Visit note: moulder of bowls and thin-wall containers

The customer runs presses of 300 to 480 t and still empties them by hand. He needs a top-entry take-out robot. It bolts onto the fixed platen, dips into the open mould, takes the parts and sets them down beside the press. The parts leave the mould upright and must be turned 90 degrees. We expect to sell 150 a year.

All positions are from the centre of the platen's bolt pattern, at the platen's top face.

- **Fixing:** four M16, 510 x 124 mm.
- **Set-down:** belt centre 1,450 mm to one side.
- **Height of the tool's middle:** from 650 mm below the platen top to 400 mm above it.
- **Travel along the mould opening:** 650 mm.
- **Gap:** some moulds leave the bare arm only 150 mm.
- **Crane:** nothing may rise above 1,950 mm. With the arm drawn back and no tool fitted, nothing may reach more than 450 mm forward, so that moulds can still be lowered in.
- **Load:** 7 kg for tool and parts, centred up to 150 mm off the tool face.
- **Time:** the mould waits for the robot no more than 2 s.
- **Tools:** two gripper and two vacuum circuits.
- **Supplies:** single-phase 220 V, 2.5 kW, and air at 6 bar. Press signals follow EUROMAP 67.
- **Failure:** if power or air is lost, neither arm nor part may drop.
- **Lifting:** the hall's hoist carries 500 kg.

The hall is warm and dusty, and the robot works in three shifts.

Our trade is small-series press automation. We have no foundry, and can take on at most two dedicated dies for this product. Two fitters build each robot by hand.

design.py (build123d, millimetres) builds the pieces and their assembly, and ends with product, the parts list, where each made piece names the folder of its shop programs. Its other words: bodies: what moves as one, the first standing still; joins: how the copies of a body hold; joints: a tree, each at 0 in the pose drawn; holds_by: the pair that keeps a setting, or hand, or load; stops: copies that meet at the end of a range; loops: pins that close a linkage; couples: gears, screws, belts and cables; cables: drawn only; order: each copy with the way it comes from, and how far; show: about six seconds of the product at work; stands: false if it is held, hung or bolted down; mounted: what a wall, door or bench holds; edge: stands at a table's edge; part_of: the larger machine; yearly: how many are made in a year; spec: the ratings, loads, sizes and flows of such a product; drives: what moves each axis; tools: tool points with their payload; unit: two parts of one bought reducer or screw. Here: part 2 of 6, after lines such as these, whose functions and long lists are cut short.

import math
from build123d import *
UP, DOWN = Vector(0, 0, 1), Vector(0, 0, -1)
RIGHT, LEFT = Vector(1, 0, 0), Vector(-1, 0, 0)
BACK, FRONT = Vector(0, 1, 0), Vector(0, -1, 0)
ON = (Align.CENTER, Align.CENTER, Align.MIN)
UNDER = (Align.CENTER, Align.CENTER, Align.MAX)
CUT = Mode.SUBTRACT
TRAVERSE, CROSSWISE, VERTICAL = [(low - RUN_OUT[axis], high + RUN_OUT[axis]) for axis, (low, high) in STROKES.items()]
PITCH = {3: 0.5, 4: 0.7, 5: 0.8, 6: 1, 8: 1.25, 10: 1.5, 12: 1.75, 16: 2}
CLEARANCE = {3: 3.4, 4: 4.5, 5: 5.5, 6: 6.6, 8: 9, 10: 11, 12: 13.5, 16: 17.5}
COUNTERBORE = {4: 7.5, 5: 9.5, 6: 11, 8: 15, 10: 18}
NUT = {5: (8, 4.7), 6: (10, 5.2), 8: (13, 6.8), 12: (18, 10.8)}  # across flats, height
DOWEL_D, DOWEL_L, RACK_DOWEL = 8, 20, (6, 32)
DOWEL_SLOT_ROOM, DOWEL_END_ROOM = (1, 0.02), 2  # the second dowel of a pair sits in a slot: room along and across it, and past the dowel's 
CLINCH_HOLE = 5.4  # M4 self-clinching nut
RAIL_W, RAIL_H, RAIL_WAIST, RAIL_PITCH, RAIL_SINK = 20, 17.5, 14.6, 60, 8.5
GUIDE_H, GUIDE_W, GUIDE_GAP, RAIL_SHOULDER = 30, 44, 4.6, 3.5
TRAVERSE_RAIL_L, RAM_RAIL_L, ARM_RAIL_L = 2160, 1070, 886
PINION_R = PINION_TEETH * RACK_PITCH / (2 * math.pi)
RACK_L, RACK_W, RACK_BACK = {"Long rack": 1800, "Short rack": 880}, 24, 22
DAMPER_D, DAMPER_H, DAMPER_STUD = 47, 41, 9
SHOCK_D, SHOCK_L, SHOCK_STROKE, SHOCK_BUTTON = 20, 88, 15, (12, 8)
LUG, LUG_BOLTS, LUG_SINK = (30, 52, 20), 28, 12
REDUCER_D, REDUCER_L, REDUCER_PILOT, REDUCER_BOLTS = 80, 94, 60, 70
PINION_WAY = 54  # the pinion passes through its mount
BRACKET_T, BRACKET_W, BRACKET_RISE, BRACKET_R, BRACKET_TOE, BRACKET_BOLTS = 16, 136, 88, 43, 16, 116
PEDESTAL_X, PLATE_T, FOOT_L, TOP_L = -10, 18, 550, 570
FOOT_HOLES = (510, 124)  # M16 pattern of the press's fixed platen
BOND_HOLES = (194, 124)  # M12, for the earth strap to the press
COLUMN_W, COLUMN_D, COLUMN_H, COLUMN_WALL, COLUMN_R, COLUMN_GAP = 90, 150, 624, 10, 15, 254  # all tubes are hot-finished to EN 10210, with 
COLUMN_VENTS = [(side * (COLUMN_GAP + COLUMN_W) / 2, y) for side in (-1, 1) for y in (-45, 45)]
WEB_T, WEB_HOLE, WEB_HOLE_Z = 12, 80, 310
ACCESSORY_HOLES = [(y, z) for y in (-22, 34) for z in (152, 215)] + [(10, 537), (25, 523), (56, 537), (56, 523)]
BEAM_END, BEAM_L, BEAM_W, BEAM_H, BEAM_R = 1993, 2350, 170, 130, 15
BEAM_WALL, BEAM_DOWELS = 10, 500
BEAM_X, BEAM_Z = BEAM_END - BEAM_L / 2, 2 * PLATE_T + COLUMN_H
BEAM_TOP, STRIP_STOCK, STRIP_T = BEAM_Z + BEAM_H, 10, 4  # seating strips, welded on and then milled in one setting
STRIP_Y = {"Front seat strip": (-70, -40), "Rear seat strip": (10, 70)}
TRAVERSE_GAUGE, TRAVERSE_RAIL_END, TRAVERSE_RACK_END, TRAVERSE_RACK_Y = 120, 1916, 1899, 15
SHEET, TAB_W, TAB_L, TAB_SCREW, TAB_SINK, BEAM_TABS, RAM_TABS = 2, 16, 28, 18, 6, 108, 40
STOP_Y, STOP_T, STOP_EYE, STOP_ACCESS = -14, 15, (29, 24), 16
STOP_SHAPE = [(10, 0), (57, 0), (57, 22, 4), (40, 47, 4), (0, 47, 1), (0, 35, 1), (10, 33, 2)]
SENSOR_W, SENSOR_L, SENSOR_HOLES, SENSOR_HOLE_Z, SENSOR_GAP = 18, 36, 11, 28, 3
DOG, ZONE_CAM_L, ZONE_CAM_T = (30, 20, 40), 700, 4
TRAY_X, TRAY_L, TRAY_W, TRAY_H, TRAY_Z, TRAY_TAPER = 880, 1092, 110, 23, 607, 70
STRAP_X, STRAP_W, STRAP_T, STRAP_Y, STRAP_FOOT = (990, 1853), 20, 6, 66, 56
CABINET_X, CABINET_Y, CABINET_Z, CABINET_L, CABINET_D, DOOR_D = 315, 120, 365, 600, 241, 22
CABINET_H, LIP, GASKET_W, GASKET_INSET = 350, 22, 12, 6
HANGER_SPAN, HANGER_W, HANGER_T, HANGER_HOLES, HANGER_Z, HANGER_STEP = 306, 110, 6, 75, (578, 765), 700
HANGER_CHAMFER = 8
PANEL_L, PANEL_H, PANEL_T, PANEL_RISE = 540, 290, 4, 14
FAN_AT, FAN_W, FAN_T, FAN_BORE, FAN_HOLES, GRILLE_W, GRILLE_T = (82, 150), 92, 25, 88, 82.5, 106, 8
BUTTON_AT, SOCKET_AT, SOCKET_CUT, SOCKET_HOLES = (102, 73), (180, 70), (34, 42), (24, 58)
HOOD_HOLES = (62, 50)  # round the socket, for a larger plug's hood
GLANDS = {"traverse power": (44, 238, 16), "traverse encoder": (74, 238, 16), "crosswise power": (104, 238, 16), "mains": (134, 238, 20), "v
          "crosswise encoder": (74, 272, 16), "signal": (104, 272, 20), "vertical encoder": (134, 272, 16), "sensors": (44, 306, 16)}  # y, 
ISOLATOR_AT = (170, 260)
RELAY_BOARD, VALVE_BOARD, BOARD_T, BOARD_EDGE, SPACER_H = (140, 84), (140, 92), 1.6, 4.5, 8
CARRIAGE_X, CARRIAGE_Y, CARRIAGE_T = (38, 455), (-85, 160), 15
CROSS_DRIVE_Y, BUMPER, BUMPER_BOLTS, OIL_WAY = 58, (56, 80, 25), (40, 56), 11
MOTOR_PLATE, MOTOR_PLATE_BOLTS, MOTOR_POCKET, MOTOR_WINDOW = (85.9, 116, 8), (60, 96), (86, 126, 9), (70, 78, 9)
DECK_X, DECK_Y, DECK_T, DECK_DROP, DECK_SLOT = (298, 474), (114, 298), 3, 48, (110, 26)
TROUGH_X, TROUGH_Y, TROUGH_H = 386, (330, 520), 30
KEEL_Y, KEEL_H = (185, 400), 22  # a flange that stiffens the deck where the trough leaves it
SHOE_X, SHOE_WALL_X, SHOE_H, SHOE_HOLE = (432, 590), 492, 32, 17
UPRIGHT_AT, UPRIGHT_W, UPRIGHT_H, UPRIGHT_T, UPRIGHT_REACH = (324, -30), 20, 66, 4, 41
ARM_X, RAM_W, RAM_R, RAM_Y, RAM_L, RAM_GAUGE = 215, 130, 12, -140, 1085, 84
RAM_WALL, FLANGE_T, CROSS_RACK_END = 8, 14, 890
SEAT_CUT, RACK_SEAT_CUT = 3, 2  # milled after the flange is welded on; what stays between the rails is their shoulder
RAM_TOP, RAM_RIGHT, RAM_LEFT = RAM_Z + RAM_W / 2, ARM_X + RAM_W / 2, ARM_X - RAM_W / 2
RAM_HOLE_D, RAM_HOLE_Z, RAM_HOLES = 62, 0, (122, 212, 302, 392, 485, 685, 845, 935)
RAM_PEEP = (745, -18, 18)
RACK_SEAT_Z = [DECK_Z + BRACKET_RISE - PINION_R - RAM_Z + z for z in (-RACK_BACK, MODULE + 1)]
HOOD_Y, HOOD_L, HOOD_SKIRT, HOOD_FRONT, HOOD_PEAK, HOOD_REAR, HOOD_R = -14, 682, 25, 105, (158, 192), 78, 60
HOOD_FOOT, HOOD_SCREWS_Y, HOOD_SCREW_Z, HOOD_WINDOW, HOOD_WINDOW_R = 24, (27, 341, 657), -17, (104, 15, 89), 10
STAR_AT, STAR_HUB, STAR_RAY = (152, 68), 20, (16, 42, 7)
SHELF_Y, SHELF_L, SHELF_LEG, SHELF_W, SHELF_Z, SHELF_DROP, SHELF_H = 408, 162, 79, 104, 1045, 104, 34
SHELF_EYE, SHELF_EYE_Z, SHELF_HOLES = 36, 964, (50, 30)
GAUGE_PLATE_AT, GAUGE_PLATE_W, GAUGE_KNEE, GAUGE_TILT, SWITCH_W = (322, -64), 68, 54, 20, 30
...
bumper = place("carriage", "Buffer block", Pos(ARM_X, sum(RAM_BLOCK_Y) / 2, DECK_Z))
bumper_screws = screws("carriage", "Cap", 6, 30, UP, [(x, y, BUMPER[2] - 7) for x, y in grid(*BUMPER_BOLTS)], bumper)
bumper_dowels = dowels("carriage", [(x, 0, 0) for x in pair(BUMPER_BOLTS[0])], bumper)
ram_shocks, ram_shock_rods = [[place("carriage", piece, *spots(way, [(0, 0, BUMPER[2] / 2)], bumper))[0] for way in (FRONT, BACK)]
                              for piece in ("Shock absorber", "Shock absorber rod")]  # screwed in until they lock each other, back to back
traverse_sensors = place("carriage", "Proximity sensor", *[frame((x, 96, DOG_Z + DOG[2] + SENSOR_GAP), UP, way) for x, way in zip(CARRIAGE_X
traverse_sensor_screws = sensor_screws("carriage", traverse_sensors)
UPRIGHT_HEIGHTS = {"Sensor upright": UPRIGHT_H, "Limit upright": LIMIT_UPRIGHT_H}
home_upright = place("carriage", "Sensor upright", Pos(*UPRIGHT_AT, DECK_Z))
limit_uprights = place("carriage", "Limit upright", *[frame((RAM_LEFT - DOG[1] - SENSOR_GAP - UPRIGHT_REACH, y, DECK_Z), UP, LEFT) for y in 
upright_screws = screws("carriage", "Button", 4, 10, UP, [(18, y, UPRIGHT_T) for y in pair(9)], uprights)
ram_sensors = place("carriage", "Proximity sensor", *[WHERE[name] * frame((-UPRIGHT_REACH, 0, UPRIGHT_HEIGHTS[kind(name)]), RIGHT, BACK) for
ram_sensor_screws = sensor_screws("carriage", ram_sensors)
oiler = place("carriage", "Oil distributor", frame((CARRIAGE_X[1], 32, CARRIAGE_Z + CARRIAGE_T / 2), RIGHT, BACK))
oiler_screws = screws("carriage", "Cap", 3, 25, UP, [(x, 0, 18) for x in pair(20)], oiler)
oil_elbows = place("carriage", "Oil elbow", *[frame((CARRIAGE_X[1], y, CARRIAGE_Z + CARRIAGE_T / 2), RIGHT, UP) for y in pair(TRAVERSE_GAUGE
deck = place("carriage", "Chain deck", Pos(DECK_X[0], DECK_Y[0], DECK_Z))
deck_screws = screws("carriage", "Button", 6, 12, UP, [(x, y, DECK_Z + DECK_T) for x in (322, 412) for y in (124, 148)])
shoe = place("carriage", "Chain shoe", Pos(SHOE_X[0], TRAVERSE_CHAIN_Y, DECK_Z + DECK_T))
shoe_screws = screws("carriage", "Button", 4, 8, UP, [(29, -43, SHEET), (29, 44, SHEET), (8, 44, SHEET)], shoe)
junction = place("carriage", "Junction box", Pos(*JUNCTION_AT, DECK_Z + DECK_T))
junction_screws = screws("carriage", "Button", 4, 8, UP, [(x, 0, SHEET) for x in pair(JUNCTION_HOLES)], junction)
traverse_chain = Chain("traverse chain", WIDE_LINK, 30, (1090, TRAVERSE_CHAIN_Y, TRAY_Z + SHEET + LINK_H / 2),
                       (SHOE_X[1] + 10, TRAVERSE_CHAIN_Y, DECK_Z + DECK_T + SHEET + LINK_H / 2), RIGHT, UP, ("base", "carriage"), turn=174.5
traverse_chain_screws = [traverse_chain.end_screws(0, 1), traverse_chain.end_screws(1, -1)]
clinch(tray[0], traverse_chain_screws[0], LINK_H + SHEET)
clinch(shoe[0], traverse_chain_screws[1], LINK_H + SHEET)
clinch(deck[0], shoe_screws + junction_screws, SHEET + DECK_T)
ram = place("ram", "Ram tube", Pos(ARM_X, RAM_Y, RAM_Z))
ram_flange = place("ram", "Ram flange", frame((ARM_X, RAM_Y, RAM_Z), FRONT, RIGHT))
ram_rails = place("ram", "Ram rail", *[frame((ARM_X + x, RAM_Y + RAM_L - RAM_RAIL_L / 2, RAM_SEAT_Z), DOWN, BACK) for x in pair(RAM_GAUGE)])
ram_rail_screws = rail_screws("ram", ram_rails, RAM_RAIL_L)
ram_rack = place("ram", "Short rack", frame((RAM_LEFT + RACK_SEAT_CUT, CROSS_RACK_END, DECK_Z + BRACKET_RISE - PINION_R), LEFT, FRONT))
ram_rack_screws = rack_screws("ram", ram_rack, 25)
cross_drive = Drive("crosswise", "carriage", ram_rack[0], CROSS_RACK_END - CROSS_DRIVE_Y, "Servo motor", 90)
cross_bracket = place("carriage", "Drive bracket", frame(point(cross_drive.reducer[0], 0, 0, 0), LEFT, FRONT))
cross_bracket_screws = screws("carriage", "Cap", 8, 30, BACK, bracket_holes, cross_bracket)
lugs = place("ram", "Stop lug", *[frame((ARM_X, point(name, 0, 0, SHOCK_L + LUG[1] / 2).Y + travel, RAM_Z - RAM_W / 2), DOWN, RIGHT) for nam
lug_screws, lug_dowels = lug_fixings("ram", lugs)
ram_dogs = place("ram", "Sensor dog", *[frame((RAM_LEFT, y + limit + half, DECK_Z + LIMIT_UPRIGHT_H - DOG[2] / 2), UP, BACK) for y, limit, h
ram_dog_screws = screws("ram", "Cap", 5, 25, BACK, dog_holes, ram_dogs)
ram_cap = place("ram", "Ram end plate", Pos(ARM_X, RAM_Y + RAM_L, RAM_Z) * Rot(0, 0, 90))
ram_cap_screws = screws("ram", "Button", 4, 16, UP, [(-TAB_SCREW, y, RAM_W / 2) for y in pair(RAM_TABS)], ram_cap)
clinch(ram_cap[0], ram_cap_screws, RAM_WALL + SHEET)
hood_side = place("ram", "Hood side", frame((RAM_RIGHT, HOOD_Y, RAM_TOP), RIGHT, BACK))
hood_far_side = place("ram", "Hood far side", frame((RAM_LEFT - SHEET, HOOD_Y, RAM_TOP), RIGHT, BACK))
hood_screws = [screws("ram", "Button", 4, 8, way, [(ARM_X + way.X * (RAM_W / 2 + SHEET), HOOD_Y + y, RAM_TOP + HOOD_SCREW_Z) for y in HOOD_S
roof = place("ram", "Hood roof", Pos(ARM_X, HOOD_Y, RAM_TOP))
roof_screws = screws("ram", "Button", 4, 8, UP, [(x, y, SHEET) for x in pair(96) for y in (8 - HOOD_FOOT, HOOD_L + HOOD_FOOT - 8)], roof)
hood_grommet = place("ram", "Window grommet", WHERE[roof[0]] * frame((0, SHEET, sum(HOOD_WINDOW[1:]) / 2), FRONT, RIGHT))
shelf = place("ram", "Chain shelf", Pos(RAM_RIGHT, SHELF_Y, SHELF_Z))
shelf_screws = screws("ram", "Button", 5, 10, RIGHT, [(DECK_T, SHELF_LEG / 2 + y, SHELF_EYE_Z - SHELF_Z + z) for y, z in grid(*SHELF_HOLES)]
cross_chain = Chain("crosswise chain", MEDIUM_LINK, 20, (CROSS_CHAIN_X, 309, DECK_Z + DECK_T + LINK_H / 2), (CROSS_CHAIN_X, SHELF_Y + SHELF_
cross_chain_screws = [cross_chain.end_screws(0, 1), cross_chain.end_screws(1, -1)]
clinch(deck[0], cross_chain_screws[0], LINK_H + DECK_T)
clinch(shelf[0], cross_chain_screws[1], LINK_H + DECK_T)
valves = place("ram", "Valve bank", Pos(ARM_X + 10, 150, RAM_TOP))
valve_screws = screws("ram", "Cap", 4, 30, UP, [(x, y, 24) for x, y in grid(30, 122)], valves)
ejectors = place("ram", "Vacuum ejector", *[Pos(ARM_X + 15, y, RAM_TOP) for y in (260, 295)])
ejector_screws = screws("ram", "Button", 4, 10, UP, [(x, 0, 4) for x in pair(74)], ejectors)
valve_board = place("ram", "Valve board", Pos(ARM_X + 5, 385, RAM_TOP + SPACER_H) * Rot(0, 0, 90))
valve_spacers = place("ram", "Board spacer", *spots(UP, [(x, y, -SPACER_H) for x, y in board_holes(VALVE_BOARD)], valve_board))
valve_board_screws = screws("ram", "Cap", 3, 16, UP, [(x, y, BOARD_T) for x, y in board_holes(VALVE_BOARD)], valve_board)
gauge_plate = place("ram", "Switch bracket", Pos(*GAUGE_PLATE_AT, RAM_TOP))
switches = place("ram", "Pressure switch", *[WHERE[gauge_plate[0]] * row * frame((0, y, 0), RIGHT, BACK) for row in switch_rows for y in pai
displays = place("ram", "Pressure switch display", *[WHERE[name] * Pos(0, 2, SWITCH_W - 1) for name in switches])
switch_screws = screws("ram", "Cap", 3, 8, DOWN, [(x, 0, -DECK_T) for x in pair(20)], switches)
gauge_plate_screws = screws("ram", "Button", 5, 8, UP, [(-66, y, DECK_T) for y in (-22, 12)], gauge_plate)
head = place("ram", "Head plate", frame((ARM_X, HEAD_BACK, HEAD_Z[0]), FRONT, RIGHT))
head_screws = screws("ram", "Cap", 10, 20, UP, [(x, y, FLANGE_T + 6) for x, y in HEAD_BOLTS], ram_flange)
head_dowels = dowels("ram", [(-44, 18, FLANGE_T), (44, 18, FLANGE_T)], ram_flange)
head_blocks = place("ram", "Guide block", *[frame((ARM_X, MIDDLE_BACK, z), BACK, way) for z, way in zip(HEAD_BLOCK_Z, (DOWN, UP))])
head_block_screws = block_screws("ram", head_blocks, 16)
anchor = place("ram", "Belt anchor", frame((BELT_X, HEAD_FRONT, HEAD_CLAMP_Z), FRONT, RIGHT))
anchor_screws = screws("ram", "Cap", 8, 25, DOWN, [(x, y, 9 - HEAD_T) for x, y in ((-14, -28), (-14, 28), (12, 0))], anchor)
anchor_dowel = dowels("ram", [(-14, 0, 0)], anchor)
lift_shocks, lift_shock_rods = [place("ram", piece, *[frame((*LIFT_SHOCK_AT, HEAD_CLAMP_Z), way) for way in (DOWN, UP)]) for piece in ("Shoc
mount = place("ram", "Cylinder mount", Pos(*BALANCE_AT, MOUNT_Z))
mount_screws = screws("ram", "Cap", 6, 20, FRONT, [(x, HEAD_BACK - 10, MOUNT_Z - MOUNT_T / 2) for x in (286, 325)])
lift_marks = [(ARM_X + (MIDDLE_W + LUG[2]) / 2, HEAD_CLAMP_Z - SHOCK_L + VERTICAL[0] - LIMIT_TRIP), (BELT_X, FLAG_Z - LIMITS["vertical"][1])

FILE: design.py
lift_sensors = place("ram", "Side sensor", *[frame((x, HEAD_FRONT, z - SENSOR_W / 2), UP, LEFT) for x, z in lift_marks])
lift_sensor_screws = sensor_screws("ram", lift_sensors, "Button")
plunger_at = frame((PLUNGER_AT[0], HEAD_BACK, PLUNGER_AT[1]), BACK)  # locks the raised arm while its drive or balancer is serviced
plunger, plunger_pin = place("ram", "Index plunger", plunger_at), place("service lock", "Index plunger pin", plunger_at)
balancer = place("ram", "Balance cylinder", Pos(*BALANCE_AT, MOUNT_Z))
nose_nut = place("ram", "Nose nut", Pos(*BALANCE_AT, MOUNT_Z - MOUNT_T))  # the port is turned to the left before this is tightened
balance_check = place("ram", "Pilot check valve", WHERE[balancer[0]] * frame((-BALANCE_D / 2, 0, 14), LEFT, UP.rotate(Axis.X, -25)))  # the supply holds it open; without supply it shuts the cylinder's air in
head_cover = place("ram", "Head cover", frame((HEAD_X[1], HEAD_COVER_Y, HEAD_Z[1] - HEAD_COVER[1]), RIGHT, BACK))
head_cover_screws = screws("ram", "Button", 4, 10, RIGHT, [(HEAD_X[1] + HEAD_COVER_T, HEAD_BACK - HEAD_T / 2, z) for z in (769, 1038, 1050, 1062)])
mount_cover_screw = screws("ram", "Button", 4, 10, RIGHT, [(HEAD_X[1] + HEAD_COVER_T, -122, 769)])
regulator = place("ram", "Balance regulator", frame((HEAD_X[1] + HEAD_COVER_T, -132, 1036), RIGHT, BACK))
regulator_screws = screws("ram", "Cap", 4, 8, UP, [(x, -34, 3) for x in pair(26)], regulator)
regulator_elbow = place("ram", "Full-bore elbow", WHERE[regulator[0]] * frame((-20, -18, 20), LEFT, BACK))

# Middle stage
middle = place("middle stage", "Middle stage", Pos(ARM_X, MIDDLE_Y, MIDDLE_Z))
arm_rails = place("middle stage", "Arm rail", *[WHERE[middle[0]] * frame((0, way.Y * MIDDLE_D / 2, MIDDLE_L / 2), way, UP) for way in (BACK, FRONT)])
arm_rail_screws = rail_screws("middle stage", arm_rails, ARM_RAIL_L)
lift_rack = place("middle stage", "Short rack", frame((ARM_X - MIDDLE_W / 2, LIFT_DRIVE_Y - PINION_R, LIFT_RACK_END), LEFT, UP))
lift_rack_screws = rack_screws("middle stage", lift_rack, 30)
rack_dowels = place("middle stage", "Rack dowel", *spots(UP, rack_pins(RACK_L["Short rack"], RACK_W - RACK_DOWEL[1]), lift_rack))
lift_drive = Drive("vertical", "ram", lift_rack[0], LIFT_DRIVE_Z - LIFT_RACK_END, "Brake motor", 0, sense=-1)
lift_bracket = place("ram", "Lift bracket", WHERE[lift_drive.reducer[0]])
lift_bracket_screws = screws("ram", "Cap", 8, 30, UP, [(x, HEAD_BACK - HEAD_T / 2 - LIFT_DRIVE_Y, 0) for x in pair(LIFT_BOLTS)], lift_bracket)
lift_lug = place("middle stage", "Stop lug", frame((ARM_X + MIDDLE_W / 2, LIFT_LUG_Y, HEAD_CLAMP_Z - SHOCK_L + VERTICAL[0] - LUG[1] / 2), RIGHT, BACK))
lift_lug_screws, lift_lug_dowel = lug_fixings("middle stage", lift_lug)
sole = place("middle stage", "Sole plate", Pos(BELT_X, BELT_Y, SOLE_Z - SOLE_T))
sole_screws = screws("middle stage", "Cap", 6, 30, DOWN, [(x, y, -SOLE_T - SEAT_T) for x, y in grid(*MIDDLE_PORTS)], middle)
post = place("middle stage", "Crown post", frame((ARM_X + MIDDLE_W / 2, MIDDLE_FRONT, POST_Z), RIGHT, BACK))
post_screws = screws("middle stage", "Cap", 8, 20, UP, [(x, y, POST_T - LUG_SINK) for x, y in ((10, -38), (10, 14), (35, 14))], post)
post_dowel = dowels("middle stage", [(10, -12, 0)], post)
crown = place("middle stage", "Crown plate", Pos(BELT_X, BELT_Y, CROWN_Z))
crown_screws = screws("middle stage", "Cap", 6, 20, BACK, [(x, CROWN_Z + SEAT_T - POST_Z, 7) for x in (10, 35)], post)
flag = place("middle stage", "Sensor flag", Pos(BELT_X, MIDDLE_BACK, FLAG_Z))
flag_screws = screws("middle stage", "Button", 4, 16, BACK, [(x, FLAG[1], FLAG[2] - SEAT_T / 2) for x in pair(FLAG_HOLES)], flag)
pulley_axes = [frame((BELT_X, BELT_Y, LOW_PULLEY_Z), RIGHT, BACK), frame((BELT_X, BELT_Y, LOW_PULLEY_Z + BELT_CENTRES), RIGHT, FRONT)]
forks = place("middle stage", "Pulley fork", *pulley_axes)
pulley_pins = place("middle stage", "Pulley pin", *pulley_axes)
pin_grubs = screws("middle stage", "Set", 5, 8, BACK, [(0, FORK_TIP, FORK_BOLTS / 2)], forks)
pulleys = [place(body, "Belt pulley", at)[0] for body, at in zip(("lower pulley", "upper pulley"), pulley_axes)]
bearing_seats = [[at * Pos(0, 0, z) for z in (-PULLEY_W / 2, PULLEY_W / 2 - PULLEY_BEARING[1])] for at in pulley_axes]
pulley_outers = [place(body, "Pulley bearing outer", *seats) for body, seats in zip(("lower pulley", "upper pulley"), bearing_seats)]
pulley_inners = [place("middle stage", "Pulley bearing inner", *seats) for seats in bearing_seats]
pulley_sleeves = place("middle stage", "Bearing spacer", *pulley_axes)
pulley_shims = [place("middle stage", "Shim ring", at * Pos(0, 0, -FORK_GAP / 2), at * Pos(0, 0, PULLEY_W / 2)) for at in pulley_axes]
fork_screws = screws("middle stage", "Cap", 6, 25, DOWN, [(x, 0, 0) for x in pair(FORK_BOLTS)], sole)
tension_screws = screws("middle stage", "Hex", 6, 35, UP, [(x, 0, SEAT_T + 10) for x in pair(FORK_BOLTS)], crown)
jack_screw = screws("middle stage", "Hex", 6, 35, UP, [(BELT_X, BELT_Y, LOW_PULLEY_Z + BELT_CENTRES + FORK_RISE + 35)])
tension_nuts = place("middle stage", "Nut M6", *spots(UP, [(x, 0, SEAT_T) for x in (0, *pair(FORK_BOLTS))], crown))  # the outer two draw the upper fork up, and the jack screw locks it
belt = place("middle stage", "Doubling belt", pulley_axes[0])
arm_cover = place("middle stage", "Arm cover", Pos(COVER_X[1], COVER_Y[0], SOLE_Z))
arm_cover_screws = [screws("middle stage", "Button", 4, 8, FRONT, [(-50, 0, z)], arm_cover) + screws("middle stage", "Button", 4, 8, RIGHT, [(0, 66, z)], arm_cover)
                    for z in (SEAT_T / 2, COVER_L - SEAT_T / 2)]
balancer_rod = place("middle stage", "Balance cylinder rod", Pos(*BALANCE_AT, SOLE_Z))
rod_nuts = place("middle stage", "Nut M12", Pos(*BALANCE_AT, SOLE_Z), *spots(DOWN, [(*BALANCE_AT, SOLE_Z - SOLE_T - k * NUT[12][1]) for k in (0, 1)]))
head_clamp = place("ram", "Belt clamp", frame((BELT_X, BELT_Y + BELT_LAND, HEAD_CLAMP_Z), FRONT, RIGHT))
clamp_holes = [(x, y, CLAMP[2]) for x, y in grid(*CLAMP_HOLES)]
head_clamp_screws = screws("ram", "Cap", 4, 16, UP, clamp_holes, head_clamp)

# Inner stage
inner = place("inner stage", "Inner stage", Pos(ARM_X, INNER_Y, INNER_Z))
slider = place("inner stage", "Slide plate", frame((ARM_X, INNER_BACK, SLIDER_Z), BACK, LEFT))
inner_blocks = place("inner stage", "Guide block", *[frame((ARM_X, MIDDLE_FRONT, SLIDER_Z + z), FRONT, way) for z, way in zip(pair(SLIDER_BLOCKS), (DOWN, UP))])
inner_block_screws = block_screws("inner stage", inner_blocks, 8)
slider_screws = screws("inner stage", "Cap", 6, 16, UP, [(x, y, SLIDER[2]) for x, y in grid(32, 50)], slider)
slider_dowels = place("inner stage", "Dowel", *spots(UP, [(0, y, SLIDER[2] - DOWEL_L) for y in pair(SLIDER_DOWELS)], slider))
belt_angle = place("inner stage", "Belt angle", Pos(ARM_X + INNER_W / 2, BELT_Y - BELT_BACK, INNER_CLAMP_Z))
angle_screws = screws("inner stage", "Button", 5, 12, RIGHT, [(ANGLE_T, y, z) for y in (-52, -41) for z in (-24, 0, 24)], belt_angle)
inner_clamp = place("inner stage", "Belt clamp", frame((BELT_X, BELT_Y - BELT_LAND, INNER_CLAMP_Z), BACK, RIGHT))
inner_clamp_screws = screws("inner stage", "Cap", 4, 16, UP, clamp_holes, inner_clamp)
inner_cap = place("inner stage", "Stage cap", Pos(ARM_X, INNER_Y, INNER_Z + INNER_L))
inner_cap_screws = screws("inner stage", "Button", 6, 12, UP, [(x, y, INNER_CAP_T) for x, y in grid(*INNER_PORTS)], inner_cap)
guard = place("inner stage", "Chain guard", Pos(GUARD_X, GUARD_Y, GUARD_Z[0]))
guard_screws = screws("inner stage", "Button", 5, 8, LEFT, [(ARM_X - INNER_W / 2 - SHEET, INNER_Y - 2, GUARD_Z[0] + z) for z in (20, 160, 225)])
tie_mount = place("inner stage", "Tie mount", WHERE[guard[0]] * frame((TIE_MOUNT_AT[0], 0, TIE_MOUNT_AT[1]), BACK, RIGHT))
tie_mount_screws = screws("inner stage", "Button", 4, 10, DOWN, [(x, 0, -SHEET) for x in pair(TIE_MOUNT_HOLES)], tie_mount)
# The vertical chain stands in an even half circle, and is long enough for the stroke and its run-out
lift_chain = Chain("vertical chain", NARROW_LINK, 28, (LIFT_CHAIN_X, HEAD_FRONT - LINK_H / 2, 1026), (LIFT_CHAIN_X, GUARD_Y + LINK_H / 2, GUARD_Z[1] + 12), UP, FRONT, ("ram", "inner stage"))
lift_chain_screws = [lift_chain.end_screws(0, 1), lift_chain.end_screws(1, 1)]
clinch(guard[0], lift_chain_screws[1], LINK_H + SHEET)

# Wrist
wrist_plate = place("inner stage", "Wrist plate", Pos(ARM_X, INNER_Y, INNER_Z - WRIST_PLATE[2]))
wrist_plate_screws = screws("inner stage", "Cap", 6, 25, DOWN, [(x, y, 0) for x, y in grid(*INNER_PORTS)], wrist_plate)
air_ways = [(FITTING_X, y) for y in FITTING_Y] + [(-FITTING_X, y) for y in FITTING_Y[::3]]
upper_fittings = place("inner stage", "Air fitting", *spots(UP, [(x, y, WRIST_PLATE[2]) for x, y in air_ways], wrist_plate))
lower_fittings = place("inner stage", "Air fitting", *spots(DOWN, [(x, y, 0) for x, y in air_ways[4:]], wrist_plate))
branches = place("inner stage", "Branch fitting", *[WHERE[wrist_plate[0]] * frame((x, y, 0), DOWN, RIGHT) for x, y in air_ways[:4]])
plugs = place("inner stage", "Tube plug", *spots(UP, [(x, 0, 36) for x in pair(13)], branches))
tool_socket = place("inner stage", "Tool socket", WHERE[wrist_plate[0]] * frame((1 - FITTING_X, 0, 0), DOWN, BACK))  # for the grippers' part-present switches
flipper = place("inner stage", "Flip cylinder", Pos(ARM_X, INNER_Y, WRIST_Z))
flipper_screws = screws("inner stage", "Cap", 6, 120, UP, [(x, y, FLIPPER_L + 5) for x, y in grid(FLIPPER_BOLTS, FLIPPER_BOLTS)], flipper)  # through the cylinder into the wrist body
flipper_elbows = place("inner stage", "Air elbow", *[WHERE[flipper[0]] * frame((-FLIPPER_W / 2, y, z), LEFT, way) for (y, z), way in zip(FLIPPER_PORTS, (DOWN.rotate(Axis.X, -15), FRONT))])
reed_switches = place("inner stage", "Reed switch", *[WHERE[flipper[0]] * Pos(x, FLIPPER_W / 2 - 2.5, z) for x, z in zip(pair(16), (11, 60))])
knuckle = place("inner stage", "Wrist body", Pos(PIVOT))
flip_stop_nuts = place("inner stage", "Thin nut M6", *spots(FRONT, [(0, -KNUCKLE_BROW, FLIP_STOP_ARMS[0])], knuckle), *spots(DOWN, [(0, FLIP_STOP_ARMS[1], KNUCKLE_STEP[1])], knuckle))
flip_stops = place("inner stage", "Padded stop screw", *[WHERE[nut] * Pos(0, 0, proud - STOP_PAD[1]) for nut, proud in zip(flip_stop_nuts, (FLAP_GAP - KNUCKLE_BROW, FLAP_RIB + KNUCKLE_STEP[1]))])
grease_plug = screws("inner stage", "Button", 5, 8, RIGHT, [(KNUCKLE_W / 2, 14, 33)], knuckle)  # the gear is greased through its hole
wrist_seats = [frame(PIVOT + way * KNUCKLE_W / 2, way) for way in (LEFT, RIGHT)]
wrist_outers, wrist_inners = place("inner stage", "Wrist bearing outer", *wrist_seats), place("flap", "Wrist bearing inner", *wrist_seats)
flipper_rod = place("wrist rack", "Flip cylinder rod", Pos(ARM_X, INNER_Y, PIVOT.Z + WRIST_RACK_SPAN[1]))
wrist_rack = place("wrist rack", "Wrist rack", Pos(ARM_X, INNER_Y, PIVOT.Z))
wrist_gear = place("flap", "Wrist gear", frame(PIVOT, RIGHT, BACK))
wrist_pin = place("flap", "Wrist pin", frame(PIVOT, RIGHT, BACK))
wrist_clip = place("flap", "Retaining clip", frame(PIVOT + LEFT * (KNUCKLE_W / 2 + WRIST_RIM[1]), LEFT, UP))
gear_grub = screws("flap", "Set", 5, 6, LEFT, [(-WRIST_FLAT, 0, 0)], wrist_gear)
flap = place("flap", "Tool flap", Pos(PIVOT))
flap_screws = screws("flap", "Cap", 4, 25, FRONT, [(x, -WRIST_FLAT - 18, z) for x, z in grid(*FLAP_BOLTS)], flap)

# ---------------------------------------------------------------- features that many pieces share


def block(xs, ys, zs, mode=Mode.ADD):
    with Locations((sum(xs) / 2, sum(ys) / 2, sum(zs) / 2)):
        Box(abs(xs[1] - xs[0]), abs(ys[1] - ys[0]), abs(zs[1] - zs[0]), mode=mode)


def rounds(d, length, way, points, mode=Mode.ADD):
    """Cylinders that start at the points and run along way."""
    with Locations(*spots(way, points)):
        Cylinder(d / 2, length, align=ON, mode=mode)


def outline(corners):
    """A face through corners (u, v) or (u, v, radius)."""
    if sum(a[0] * b[1] - a[1] * b[0] for a, b in zip(corners, corners[1:] + corners[:1])) < 0:
        corners = corners[::-1]
    with BuildSketch() as shape:
        Polygon(*[corner[:2] for corner in corners], align=None)
        for u, v, *radius in corners:
            if radius:
                fillet(shape.vertices().sort_by_distance((u, v, 0))[0], radius[0])
    return shape.sketch


def prism(axis, corners, span, mode=Mode.ADD):
    """An outline in the other two axes, extruded along x, y or z."""
    plane, way = {"x": (Plane.YZ, RIGHT), "y": (Plane.XZ, BACK), "z": (Plane.XY, UP)}[axis]
    extrude(Pos(way * span[0]) * (plane * outline(corners)), span[1] - span[0], dir=way, mode=mode)

def folded(axis, line, t, span):
    """Bent sheet: one face follows the line and the metal lies to its left. The inside radius is t, or a point's third number."""
    points = [Vector(p[:2]) for p in line]
    lefts = [UP.cross(b - a).normalized() for a, b in zip(points, points[1:])]
    near, far = [], []
    for p, given, before, after in zip(points, line, lefts[:1] + lefts, lefts + lefts[-1:]):
        q, r, turn = p + (before + after) * (t / (1 + before.dot(after))), (*given, t)[2], before.cross(after).Z
        near.append((p.X, p.Y, r + t * (turn > 0)) if abs(turn) > 1e-6 else (p.X, p.Y))
        far.append((q.X, q.Y, r + t * (turn < 0)) if abs(turn) > 1e-6 else (q.X, q.Y))
    prism(axis, near + far[::-1], span)


def turned(corners, mode=Mode.ADD):
    """An outline of (radius, z) revolved about z."""
    revolve(Plane.XZ * outline(corners), Axis.Z, mode=mode)


def hexagon(across, span, mode=Mode.ADD):
    r = across / math.sqrt(3)
    prism("z", [(r * math.cos(k * math.pi / 3), r * math.sin(k * math.pi / 3)) for k in range(6)], span, mode)


def oblong(us, vs, *radius):
    return [(us[0], vs[0], *radius), (us[1], vs[0], *radius), (us[1], vs[1], *radius), (us[0], vs[1], *radius)]


def octagon(width, cut):
    a, b = width / 2, width / 2 - cut
    return [(a, -b), (a, b), (b, a), (-b, a), (-a, b), (-a, -b), (-b, -a), (b, -a)]


def seats(piece, copies):
    """Where the copies sit, as the piece sees them."""
    return [WHERE[piece[0]].inverse() * WHERE[name] for name in copies]


def clearance_holes(piece, names, sunk=0):
    """Holes for these screws to pass; sunk is the depth of their counterbores."""
    _, d, length = SCREW_SIZE[kind(names[0])]
    with Locations(*seats(piece, names)):
        Cylinder(CLEARANCE[d] / 2, length, align=UNDER, mode=CUT)
        if sunk:
            Cylinder(COUNTERBORE[d] / 2, sunk, align=ON, mode=CUT)


def tapped_holes(piece, names, through=None, size=None):
    """Threads for these screws: blind, with room under the tip and the tap, or open to through past the tip."""
    d, length = size or SCREW_SIZE[kind(names[0])][1:]
    with Locations(*seats(piece, names)):
        if through is None:
            thread = length + math.ceil(1.5 * PITCH[d])
            Cylinder(d / 2, thread, align=UNDER, mode=CUT)
            Cylinder(round(d - PITCH[d], 1) / 2, thread + math.ceil(2 * PITCH[d]), align=UNDER, mode=CUT)
        else:
            Cylinder(d / 2, length + through, align=UNDER, mode=CUT)


def plain_holes(piece, names, d, reach):
    with Locations(*seats(piece, names)):
        Cylinder(d / 2, 2 * reach, mode=CUT)


def clinch_holes(piece):
    plain_holes(piece, CLINCHED[piece[0]], CLINCH_HOLE, DECK_T + 1)


def lead_ins(d, mouths):
    with Locations(*mouths):
        Cone(d / 2, d / 2 + LEAD_IN, LEAD_IN, align=UNDER, mode=CUT)


def dowel_holes(piece, names, tight=0, reach=DOWEL_L):
    """Reamed holes that reach so far each way from the dowels' middles."""
    with Locations(*[at * Pos(0, 0, DOWEL_L / 2) for at in seats(piece, names)]):
        Cylinder((DOWEL_D - tight) / 2, 2 * reach, mode=CUT)


def slot_for(d):
    """Length and width of the slot for a dowel."""
    return [d + room for room in DOWEL_SLOT_ROOM]


def dowel_slot(piece, names, d, span):
    """The second dowel's slot points at the first and takes up the scatter of their distance; span runs along that dowel from its foot."""
    first, second = seats(piece, names)
    with BuildSketch(Plane(second.position, first.position - second.position, Plane(second).z_dir).offset(span[0])) as slot:
        SlotOverall(*slot_for(d))
    extrude(slot.sketch, span[1] - span[0], mode=CUT)


def reducer_seat(piece, drive, sunk=8):
    with Locations(*seats(piece, drive.reducer)):
        Cylinder(REDUCER_PILOT / 2, 4, align=UNDER, mode=CUT)  # H7 seat for the reducer's pilot
        Cylinder(PINION_WAY / 2, 20, align=UNDER, mode=CUT)
    lead_ins(REDUCER_PILOT, seats(piece, drive.reducer))
    clearance_holes(piece, drive.face_screws, sunk)


def gear_face(module, teeth, backlash=BACKLASH, helix=0):
    """The end face of involute teeth of 20 degrees; one points along x."""
    r, pressure = module * teeth / 2 / math.cos(helix), math.atan(math.tan(math.radians(20)) / math.cos(helix))
    base, root, tip = r * math.cos(pressure), r - 1.25 * module, r + module
    radii = [max(base, root) + (tip - max(base, root)) * (k / 5) ** 1.5 for k in range(6)]
    involute = lambda a: math.tan(a) - a
    half = [(math.pi / teeth - backlash / r) / 2 + involute(pressure) - involute(math.acos(base / q)) for q in radii]
    polar = lambda q, a: (q * math.cos(a), q * math.sin(a))
    with BuildSketch() as face:
        with BuildLine():
            for k in range(teeth):
                a, step = 2 * math.pi * k / teeth, 2 * math.pi / teeth
                for side in (-1, 1):
                    if root < base:
                        Line(polar(root, a + side * half[0]), polar(base, a + side * half[0]))
                    Spline([polar(q, a + side * h) for q, h in zip(radii, half)])
                ThreePointArc(polar(tip, a - half[-1]), polar(tip, a), polar(tip, a + half[-1]))
                ThreePointArc(polar(root, a + half[0]), polar(root, a + step / 2), polar(root, a + step - half[0]))
        make_face()
    return face.sketch


def rack_gap(module, at, backlash=BACKLASH, helix=0):
    """One gap of a 20 degree rack, as (along, height above the pitch line)."""
    half, slope = (math.pi * module / 2 / math.cos(helix) + backlash) / 2, math.tan(math.radians(20)) / math.cos(helix)
    return [(at + side * (half + h * slope), h) for side, h in ((-1, module), (-1, -1.25 * module), (1, -1.25 * module), (1, module))]


# ---------------------------------------------------------------- pedestal and traverse beam


def make_foot_plate():
    with BuildPart() as part:
        with BuildSketch():
            RectangleRounded(FOOT_L, BEAM_W, 3)
        extrude(amount=PLATE_T)
        with GridLocations(*FOOT_HOLES, 2, 2):
            Hole(CLEARANCE[16] / 2)
        with GridLocations(*BOND_HOLES, 2, 2):
            Hole(12 / 2)
        with Locations(*COLUMN_VENTS):
            Hole(CLEARANCE[8] / 2)  # drains for the wash before coating
    return part.part


def make_column():
    with BuildPart() as part:
        with BuildSketch():
            RectangleRounded(COLUMN_W, COLUMN_D, COLUMN_R)
            offset(amount=-COLUMN_WALL, mode=CUT)
        extrude(amount=COLUMN_H)
        rounds(5, COLUMN_WALL + 1, LEFT, [(COLUMN_W / 2, y, z) for y, z in ACCESSORY_HOLES], CUT)  # M5, for the label magazine's brackets
    return part.part


def make_pedestal_web():
    with BuildPart() as part:
        with BuildSketch():
            Rectangle(COLUMN_GAP, COLUMN_H, align=(Align.CENTER, Align.MIN))
            with Locations((0, WEB_HOLE_Z)):
                Circle(WEB_HOLE / 2, mode=CUT)
        extrude(amount=WEB_T)
        tapped_holes(web, air_unit_screws)
    return part.part


def make_top_plate():
    with BuildPart() as part:
        with BuildSketch():
            RectangleRounded(TOP_L, BEAM_W, 3)
        extrude(amount=PLATE_T)
        with Locations(*COLUMN_VENTS):
            Hole(CLEARANCE[8] / 2)  # vents for the closed columns
        clearance_holes(top_plate, beam_screws)
        dowel_holes(top_plate, beam_dowels, DOWEL_PRESS)
    return part.part


def make_traverse_beam():
    with BuildPart() as part:
        with BuildSketch(Plane.YZ):
            RectangleRounded(BEAM_W, BEAM_H, BEAM_R)
            offset(amount=-BEAM_WALL, mode=CUT)
        extrude(amount=BEAM_L / 2, both=True)
        for names in (traverse_rail_screws, traverse_rack_screws, beam_screws, strap_screws, hanger_screws, dog_screws, zone_cam_screws, beam_earth):
            tapped_holes(beam, names, through=5)
        clearance_holes(beam, beam_cap_screws[0], sunk=7)
        clearance_holes(beam, beam_cap_screws[1])
        clearance_holes(beam, end_stop_screws)
        with Locations(*[at * Pos(0, 0, BEAM_H / 2) for at in seats(beam, end_stop_screws)]):
            Cylinder(STOP_ACCESS / 2, BEAM_H, align=ON, mode=CUT)  # the stops' screws and their driver come in here
        dowel_holes(beam, beam_dowels)
    return part.part


def strip_rib(name):
    """Where the rib stands that is the shoulder of the rail, and on the rear strip of the rack too."""
    rail = (TRAVERSE_GAUGE - RAIL_W) / 2
    return (-rail, STRIP_Y[name][1]) if name == "Front seat strip" else (TRAVERSE_RACK_Y + RACK_BACK, rail)


def seat_strip(copy, *sets):
    name = kind(copy[0])
    with BuildPart() as part:
        block(pair(TRAVERSE_RAIL_L), STRIP_Y[name], (0, STRIP_T))
        block(pair(TRAVERSE_RAIL_L), strip_rib(name), (0, STRIP_T + RAIL_SHOULDER))
        for names in sets:
            tapped_holes(copy, names, through=0)
    return part.part


def make_front_seat_strip():
    return seat_strip(front_strip, traverse_rail_screws)


def make_rear_seat_strip():
    return seat_strip(rear_strip, traverse_rail_screws, traverse_rack_screws)


def end_plate(copy, width, height, radius, wall, tabs):
    """A lid for a tube's end: four tabs fold in against the walls and take the screws."""
    inside = height / 2 - wall
    with BuildPart() as part:
        with BuildSketch(Plane.YZ):
            RectangleRounded(width, height, radius)
            with GridLocations(tabs, height, 2, 2):
                Rectangle(TAB_W + 2 * SHEET, 2 * (wall + 2.5 * SHEET), mode=CUT)
        extrude(amount=SHEET)
        for y in pair(tabs):
            folded("y", [(-TAB_L, -inside), (SHEET, -inside), (SHEET, inside), (-TAB_L, inside)], SHEET, (y - TAB_W / 2, y + TAB_W / 2))
        clinch_holes(copy)
    return part.part


def make_beam_end_plate():
    return end_plate(beam_caps, BEAM_W, BEAM_H, BEAM_R - 5, BEAM_WALL, BEAM_TABS)

def make_end_stop():
    with BuildPart() as part:
        prism("y", STOP_SHAPE, pair(STOP_T))
        rounds(12, STOP_T, BACK, [(STOP_EYE[0], -STOP_T / 2, STOP_EYE[1])], CUT)  # lifting eye
        tapped_holes(end_stops, end_stop_screws[:2])
    return part.part


def make_sensor_dog():
    with BuildPart() as part:
        Box(*DOG, align=(Align.CENTER, Align.MIN, Align.MIN))
        clearance_holes(beam_dog, dog_screws, sunk=6)
    return part.part


def make_zone_cam():
    with BuildPart() as part:
        block(pair(ZONE_CAM_L), (0, DOG[1]), (0, ZONE_CAM_T))
        block(pair(ZONE_CAM_L), (0, ZONE_CAM_T), (0, DOG[2]))
        clearance_holes(zone_cam, zone_cam_screws)
    return part.part


def make_tray_bracket():
    drop, reach = TRAY_Z - BEAM_Z - STRAP_T, TRAVERSE_CHAIN_Y + TRAY_W / 2 - STRAP_Y
    with BuildPart() as part:
        folded("x", [(-STRAP_FOOT, -STRAP_T), (0, -STRAP_T, 1.5 * STRAP_T), (0, drop, 1.5 * STRAP_T), (reach, drop)], STRAP_T, pair(STRAP_W))
        clearance_holes(straps, strap_screws[:2])
        plain_holes(straps, tray_studs[:2], CLEARANCE[5], 2 * STRAP_T)
    return part.part


def make_chain_tray():
    with BuildPart() as part:
        folded("x", [(-TRAY_W / 2, TRAY_H), (-TRAY_W / 2, 0), (TRAY_W / 2, 0), (TRAY_W / 2, TRAY_H)], SHEET, (0, TRAY_L))
        for end, inward in ((0, TRAY_TAPER), (TRAY_L, -TRAY_TAPER)):
            prism("y", [(end, TRAY_H / 2), (end, TRAY_H), (end + inward, TRAY_H)], pair(TRAY_W), CUT)
        plain_holes(tray, tray_studs, 5, SHEET + 1)
        clinch_holes(tray)
    return part.part


# ---------------------------------------------------------------- cabinet


def make_cabinet_shell():
    d, h = CABINET_D, CABINET_H
    with BuildPart() as part:
        folded("x", [(d, h - LIP), (d, h), (0, h), (0, 0), (d, 0), (d, LIP)], SHEET, pair(CABINET_L - 2 * SHEET))
        clearance_holes(shell, shell_screws)
        plain_holes(shell, standoffs, 7.1, SHEET + 1)
        plain_holes(shell, earth_studs[:2], 5, SHEET + 1)
        plain_holes(shell, grommets, 20, SHEET + 1)
    return part.part


def cabinet_end(hinged):
    with BuildPart() as part:
        with BuildSketch():
            RectangleRounded(CABINET_D, CABINET_H, 2 * SHEET, align=Align.MIN)
            with Locations(FAN_AT):
                Circle(FAN_BORE / 2, mode=CUT)
                with GridLocations(FAN_HOLES, FAN_HOLES, 2, 2):
                    Circle(CLEARANCE[4] / 2, mode=CUT)
            with Locations(BUTTON_AT if hinged else ISOLATOR_AT):
                Circle(22.3 / 2, mode=CUT)  # 22 mm operator, IEC 60947-5-1
            with Locations(SOCKET_AT):
                RectangleRounded(*SOCKET_CUT, 2, mode=CUT)
            if hinged:
                with Locations(SOCKET_AT), GridLocations(*HOOD_HOLES, 2, 2):
                    Circle(2.4 / 2, mode=CUT)
                for y, z, d in GLANDS.values():
                    with Locations((y, z)):
                        Circle((d + 0.2) / 2, mode=CUT)
        extrude(amount=SHEET)
        clinch_holes(gland_end if hinged else vent_end)
    return part.part


def make_cabinet_gland_end():
    return cabinet_end(True)


def make_cabinet_vent_end():
    return cabinet_end(False)


def make_cabinet_jamb():
    with BuildPart() as part:
        Box(LIP - SHEET, CABINET_H - 2 * LIP, SHEET, align=ON)  # with the shell's lips it gives the gasket a closed frame
    return part.part


def make_cabinet_door():
    x, z, corner = CABINET_L / 2, CABINET_H / 2, 2.5 * SHEET
    with BuildPart() as part:
        folded("z", [(x, -DOOR_D), (x, 0), (-x, 0), (-x, -DOOR_D)], SHEET, pair(CABINET_H - 2 * corner))
        folded("x", [(-DOOR_D, -z), (0, -z), (0, z), (-DOOR_D, z)], SHEET, pair(CABINET_L - 2 * corner))
        plain_holes(door, lock, 16.2, SHEET + 1)
        plain_holes(door, earth_studs[2:], 5, SHEET + 1)
        clinch_holes(door)
    return part.part


def make_cabinet_hanger():
    step, height, beam_face = HANGER_STEP - HANGER_Z[0], HANGER_Z[1] - HANGER_Z[0], BEAM_W / 2 + HANGER_T - CABINET_Y
    with BuildPart() as part:
        folded("x", [(0, 0), (0, step), (beam_face, step), (beam_face, height)], HANGER_T, pair(HANGER_W))
        chamfer(part.edges().filter_by(Axis.Y).group_by(Axis.Z)[0], HANGER_CHAMFER)
        clearance_holes(hangers, shell_screws[:4])
        clearance_holes(hangers, hanger_screws[:2])
    return part.part


def make_mounting_panel():
    with BuildPart() as part:
        with BuildSketch():
            RectangleRounded(PANEL_L, PANEL_H, 4)
        extrude(amount=-PANEL_T)
        clearance_holes(panel, panel_screws + panel_earth)
        for names in (unit_screws, filter_screws, relay_board_screws, din_screws):
            tapped_holes(panel, names, through=0)
    return part.part


def bare_board(size):
    with BuildPart() as part:
        Box(*size, BOARD_T, align=ON)
        with Locations(*board_holes(size)):
            Hole(3.2 / 2)
    return part.part


def make_relay_board():
    return bare_board(RELAY_BOARD)


def make_valve_board():
    return bare_board(VALVE_BOARD)


# ---------------------------------------------------------------- carriage and drives


def make_carriage_plate():
    with BuildPart() as part:
        with BuildSketch():
            RectangleRounded(CARRIAGE_X[1] - CARRIAGE_X[0], CARRIAGE_Y[1] - CARRIAGE_Y[0], 5)
        extrude(amount=CARRIAGE_T)
        for size, depth in ((MOTOR_POCKET, MOTOR_PLATE[2]), (MOTOR_WINDOW, 2 * CARRIAGE_T)):
            with BuildSketch(Plane(seats(carriage, motor_plate)[0])):
                RectangleRounded(*size)
            extrude(amount=-depth, mode=CUT)
        clearance_holes(carriage, traverse_block_screws + ram_block_screws, sunk=8)
        for names in (cross_bracket_screws, bumper_screws, deck_screws, upright_screws, motor_plate_screws):
            tapped_holes(carriage, names, through=CARRIAGE_T)
        dowel_holes(carriage, sum(datum_dowels, bumper_dowels), DOWEL_PRESS)
        tapped_holes(carriage, traverse_sensor_screws + oiler_screws)
        tapped_holes(carriage, dampers, size=(8, DAMPER_STUD))
        tapped_holes(carriage, oil_elbows, size=(6, 5))
        with Locations(*[at * Pos(0, 0, -OIL_WAY) for at in seats(carriage, oil_elbows)]):  # oil drips on the rails
            Cylinder(1, OIL_WAY, align=ON, mode=CUT)
            rounds(3.5, CARRIAGE_T, LEFT, [(2, 0, 0)], CUT)
    return part.part


def make_motor_plate():
    with BuildPart() as part:
        with BuildSketch():
            RectangleRounded(*MOTOR_PLATE[:2], MOTOR_POCKET[2])
        extrude(amount=-MOTOR_PLATE[2])
        reducer_seat(motor_plate, traverse_drive, sunk=0)
        clearance_holes(motor_plate, motor_plate_screws)
    return part.part


def make_drive_bracket():
    base, toe, w, r = -BRACKET_RISE, BRACKET_TOE - BRACKET_RISE, BRACKET_W / 2, BRACKET_R
    with BuildPart() as part:
        prism("z", [(-w, base), (w, base), (w, toe), (r, toe, 7), (r, r, 25), (-r, r, 25), (-r, toe, 7), (-w, toe)], (-BRACKET_T, 0))
        reducer_seat(cross_bracket, cross_drive)
        clearance_holes(cross_bracket, cross_bracket_screws)
    return part.part


def make_lift_bracket():
    w, r, (front, back) = LIFT_BRACKET_W / 2, BRACKET_R, (HEAD_FRONT - LIFT_DRIVE_Y, HEAD_BACK - LIFT_DRIVE_Y)
    with BuildPart() as part:
        prism("z", [(-r, -r, 25), (r, -r, 25), (r, front - w + r, 9), (w, front, 4), (w, back, 2), (-w, back, 2), (-w, front, 4), (-r, front - w + r, 9)], (-BRACKET_T, 0))
        reducer_seat(lift_bracket, lift_drive)
        clearance_holes(lift_bracket, lift_bracket_screws)
    return part.part


def make_buffer_block():
    with BuildPart() as part:
        Box(*BUMPER, align=ON)
        clearance_holes(bumper, bumper_screws, sunk=7)
        dowel_holes(bumper, bumper_dowels[:1], reach=BUMPER[2])
        dowel_slot(bumper, bumper_dowels, DOWEL_D, (0, DOWEL_L + DOWEL_END_ROOM))
        plain_holes(bumper, ram_shocks[:1], SHOCK_D, BUMPER[1])  # M20 x 1.5, tapped from both ends
    return part.part


def make_stop_lug():
    with BuildPart() as part:
        Box(*LUG, align=ON)
        clearance_holes(lugs, lug_screws[:2], sunk=LUG_SINK)
        dowel_holes(lugs, lug_dowels[:1], DOWEL_PRESS)
    return part.part


def sensor_stand(piece, foot_screws, top_screws):
    rise = UPRIGHT_HEIGHTS[kind(piece[0])] - UPRIGHT_T
    with BuildPart() as part:
        folded("y", [(-34, rise), (0, rise, 1.5 * UPRIGHT_T), (0, 0, 1.5 * UPRIGHT_T), (24, 0)], UPRIGHT_T, pair(UPRIGHT_W))
        clearance_holes(piece, foot_screws)
        tapped_holes(piece, top_screws, through=0)
    return part.part


def make_sensor_upright():
    return sensor_stand(home_upright, upright_screws[:2], ram_sensor_screws[:2])


def make_limit_upright():
    return sensor_stand(limit_uprights, upright_screws[2:4], ram_sensor_screws[2:4])


def make_chain_deck():
    length, width, trough = DECK_X[1] - DECK_X[0], DECK_Y[1] - DECK_Y[0], TROUGH_X - DECK_X[0]
    trough_span = [y - DECK_Y[0] for y in TROUGH_Y]
    with BuildPart() as part:
        folded("y", [(length, -DECK_DROP), (length, DECK_T), (0, DECK_T)], DECK_T, (0, width))
        block((0, trough - 3 * DECK_T), (0, trough_span[1]), (0, DECK_T))
        folded("y", [(0, 0), (trough, 0), (trough, TROUGH_H)], DECK_T, trough_span)
        folded("y", [(DECK_T, DECK_T), (-3 * DECK_T, DECK_T), (-3 * DECK_T, DECK_T - KEEL_H)], DECK_T, [y - DECK_Y[0] for y in KEEL_Y])
        with BuildSketch(Plane.YZ.offset(length)):
            with Locations((DECK_SLOT[0] / 2 + 12, -DECK_DROP / 2 - 2)):
                SlotOverall(*DECK_SLOT)
        extrude(amount=-DECK_T, mode=CUT)
        clearance_holes(deck, deck_screws)
        clinch_holes(deck)
    return part.part


def make_chain_shoe():
    length, wall, y = SHOE_X[1] - SHOE_X[0], SHOE_WALL_X - SHOE_X[0], WIDE_LINK[1] / 2 + 2.5 * SHEET
    with BuildPart() as part:
        folded("x", [(-y, SHOE_H), (-y, 0), (y, 0), (y, SHOE_H)], SHEET, (wall, length))
        folded("x", [(-WIDE_LINK[1] / 2, 0), (y, 0), (y, SHOE_H)], SHEET, (0, length))  # the far wall runs back over the deck
        fillet(part.edges().filter_by(Axis.Y).group_by(Axis.Z)[-1], 8)
        rounds(SHOE_HOLE, 2 * y, BACK, [((wall + length) / 2 + x, -y, 19) for x in (-28, 0, 28)], CUT)
        clearance_holes(shoe, shoe_screws)
        clinch_holes(shoe)
    return part.part


# ---------------------------------------------------------------- ram and hood


def make_ram_tube():
    with BuildPart() as part:
        with BuildSketch(Plane.XZ):
            RectangleRounded(RAM_W, RAM_W, RAM_R)
            offset(amount=-RAM_WALL, mode=CUT)
        extrude(amount=-RAM_L)
        for side in (-1, 1):
            block((side * (RAM_GAUGE - RAIL_W) / 2, side * RAM_W), (0, RAM_L), (-RAM_W / 2, SEAT_CUT - RAM_W / 2), CUT)
        block((-RAM_W / 2, RACK_SEAT_CUT - RAM_W / 2), (0, RAM_L), RACK_SEAT_Z, CUT)  # its lower edge is the rack's shoulder
        with BuildSketch(Plane.YZ):
            with Locations(*[(y, RAM_HOLE_Z) for y in RAM_HOLES]):
                Circle(RAM_HOLE_D / 2)
        extrude(amount=RAM_W, both=True, mode=CUT)
        rounds(RAM_PEEP[2], RAM_W, RIGHT, [(0, *RAM_PEEP[:2])], CUT)
        for names in (ram_rail_screws, ram_rack_screws, lug_screws, ram_dog_screws, *hood_screws, roof_screws, shelf_screws, valve_screws, ejector_screws, valve_board_screws, gauge_plate_screws):
            tapped_holes(ram, names, through=3.5)
        dowel_holes(ram, lug_dowels)
        clearance_holes(ram, ram_cap_screws)
    return part.part


def make_ram_flange():
    with BuildPart() as part:
        with BuildSketch():
            RectangleRounded(RAM_W, RAM_W, RAM_R)
        extrude(amount=FLANGE_T)
        tapped_holes(ram_flange, head_screws, through=1)
        dowel_holes(ram_flange, head_dowels, DOWEL_PRESS)
    return part.part


def make_ram_end_plate():
    return end_plate(ram_cap, RAM_W, RAM_W, RAM_R, RAM_WALL, RAM_TABS)


HOOD_LINE = [(HOOD_L, HOOD_REAR), (*HOOD_PEAK, HOOD_R), (0, HOOD_FRONT)]


def hood_cheek(copy, names, notched):
    root, tip, half = STAR_RAY
    with BuildPart() as part:
        prism("z", [(0, -HOOD_SKIRT), (HOOD_L, -HOOD_SKIRT), *HOOD_LINE], (0, SHEET))
        with BuildSketch():  # star-shaped vent
            with Locations(STAR_AT):
                Circle(STAR_HUB / 2)
                with PolarLocations(0, 5, start_angle=90):
                    Polygon((root, -half), (tip, 0), (root, half), align=None)
        extrude(amount=SHEET, mode=CUT)
        if notched:  # the chain shelf and its cables pass here
            start = SHELF_Y - HOOD_Y
            prism("z", oblong((start - 5, start + SHELF_LEG + 1), (-2 * HOOD_SKIRT, SHELF_Z + SHELF_H - RAM_TOP - 4), 2), (0, SHEET), CUT)
        clearance_holes(copy, names)
    return part.part


def make_hood_side():
    return hood_cheek(hood_side, hood_screws[0], True)


def make_hood_far_side():
    return hood_cheek(hood_far_side, hood_screws[1], False)


def make_hood_roof():
    with BuildPart() as part:
        folded("x", [(HOOD_L + HOOD_FOOT, SHEET), (HOOD_L, SHEET), *HOOD_LINE, (0, SHEET), (-HOOD_FOOT, SHEET)], SHEET, pair(RAM_W))
        prism("y", oblong(pair(HOOD_WINDOW[0]), HOOD_WINDOW[1:], HOOD_WINDOW_R), (0, SHEET), CUT)  # way out for cables and tubes
        clearance_holes(roof, roof_screws)
    return part.part


def make_chain_shelf():
    t, top = DECK_T, SHELF_H
    with BuildPart() as part:
        folded("y", [(3 * t, -t), (SHELF_W, -t), (SHELF_W, top)], t, (2.5 * t, SHELF_L))
        fillet(part.edges().filter_by(Axis.X).group_by(Axis.Z)[-1].sort_by(Axis.Y)[-1], 8)
        folded("x", [(0, top), (0, -t), (SHELF_L, -t)], t, (3 * t, SHELF_W - 2.5 * t))
        folded("y", [(SHELF_W / 2, 0), (0, 0), (0, -SHELF_DROP)], t, (2.5 * t, SHELF_LEG))
        block((0, t), (0, SHELF_LEG), (-SHELF_DROP, -3 * t))
        rounds(SHOE_HOLE, t, LEFT, [(SHELF_W, 28 * k, 18) for k in range(1, 6)], CUT)
        rounds(SHELF_EYE, t, RIGHT, [(0, SHELF_LEG / 2, SHELF_EYE_Z - SHELF_Z)], CUT)
        clearance_holes(shelf, shelf_screws)
        clinch_holes(shelf)
    return part.part


def make_switch_bracket():
    tilt = math.radians(GAUGE_TILT)
    with BuildPart() as part:
        folded("y", [(-76, 0), (0, 0), (0, GAUGE_KNEE), (40 * math.sin(tilt), GAUGE_KNEE + 40 * math.cos(tilt))], DECK_T, pair(GAUGE_PLATE_W))
        block((-76, -38), (HOOD_Y - HOOD_FOOT - GAUGE_PLATE_AT[1] - 2, GAUGE_PLATE_W), (0, DECK_T), CUT)  # clears the hood's foot
        clearance_holes(gauge_plate, gauge_plate_screws)
        clearance_holes(gauge_plate, switch_screws)
        plain_holes(gauge_plate, switches, 11, DECK_T + 1)  # for each switch's lead and tube
    return part.part


# ---------------------------------------------------------------- head


def make_head_plate():
    left, right, ear = HEAD_X[0] - ARM_X, HEAD_X[1] - ARM_X, HEAD_EAR[0] - ARM_X
    top, neck = HEAD_Z[1] - HEAD_Z[0], HEAD_EAR[1] - HEAD_Z[0]
    with BuildPart() as part:
        prism("z", [(left, 0, 5), (right, 0), (right, top), (ear, top, 5), (ear, neck, 5), (left, neck, 7)], (0, HEAD_T))
        block((GUIDE_W / 2 - HEAD_SEAT_W, GUIDE_W / 2), (0, top), (HEAD_T - HEAD_SEAT, HEAD_T), CUT)
        block((left, 0), [LIFT_DRIVE_Z - HEAD_Z[0] + y for y in pair(PINION_RELIEF)], (HEAD_T - HEAD_SEAT, HEAD_T), CUT)
        clearance_holes(head, head_screws, sunk=14)
        clearance_holes(head, head_block_screws, sunk=5)
        clearance_holes(head, anchor_screws, sunk=9)
        clearance_holes(head, mount_screws, sunk=10)
        dowel_holes(head, head_dowels)
        dowel_holes(head, anchor_dowel, DOWEL_PRESS)
        tapped_holes(head, lift_chain_screws[0], through=HEAD_T)
        tapped_holes(head, plunger, through=0, size=(16, HEAD_T))
        for names in (lift_bracket_screws, lift_sensor_screws, head_cover_screws):
            tapped_holes(head, names)
    return part.part


def make_belt_anchor():
    with BuildPart() as part:
        block((CLAMP[0] / 2 - ANCHOR_W, CLAMP[0] / 2), pair(ANCHOR_H), (0, ANCHOR_D))
        tapped_holes(anchor, anchor_screws)
        tapped_holes(anchor, head_clamp_screws)
        dowel_holes(anchor, anchor_dowel, reach=ANCHOR_D)
        plain_holes(anchor, lift_shocks[:1], SHOCK_D, ANCHOR_H)  # M20 x 1.5, tapped from both ends
    return part.part
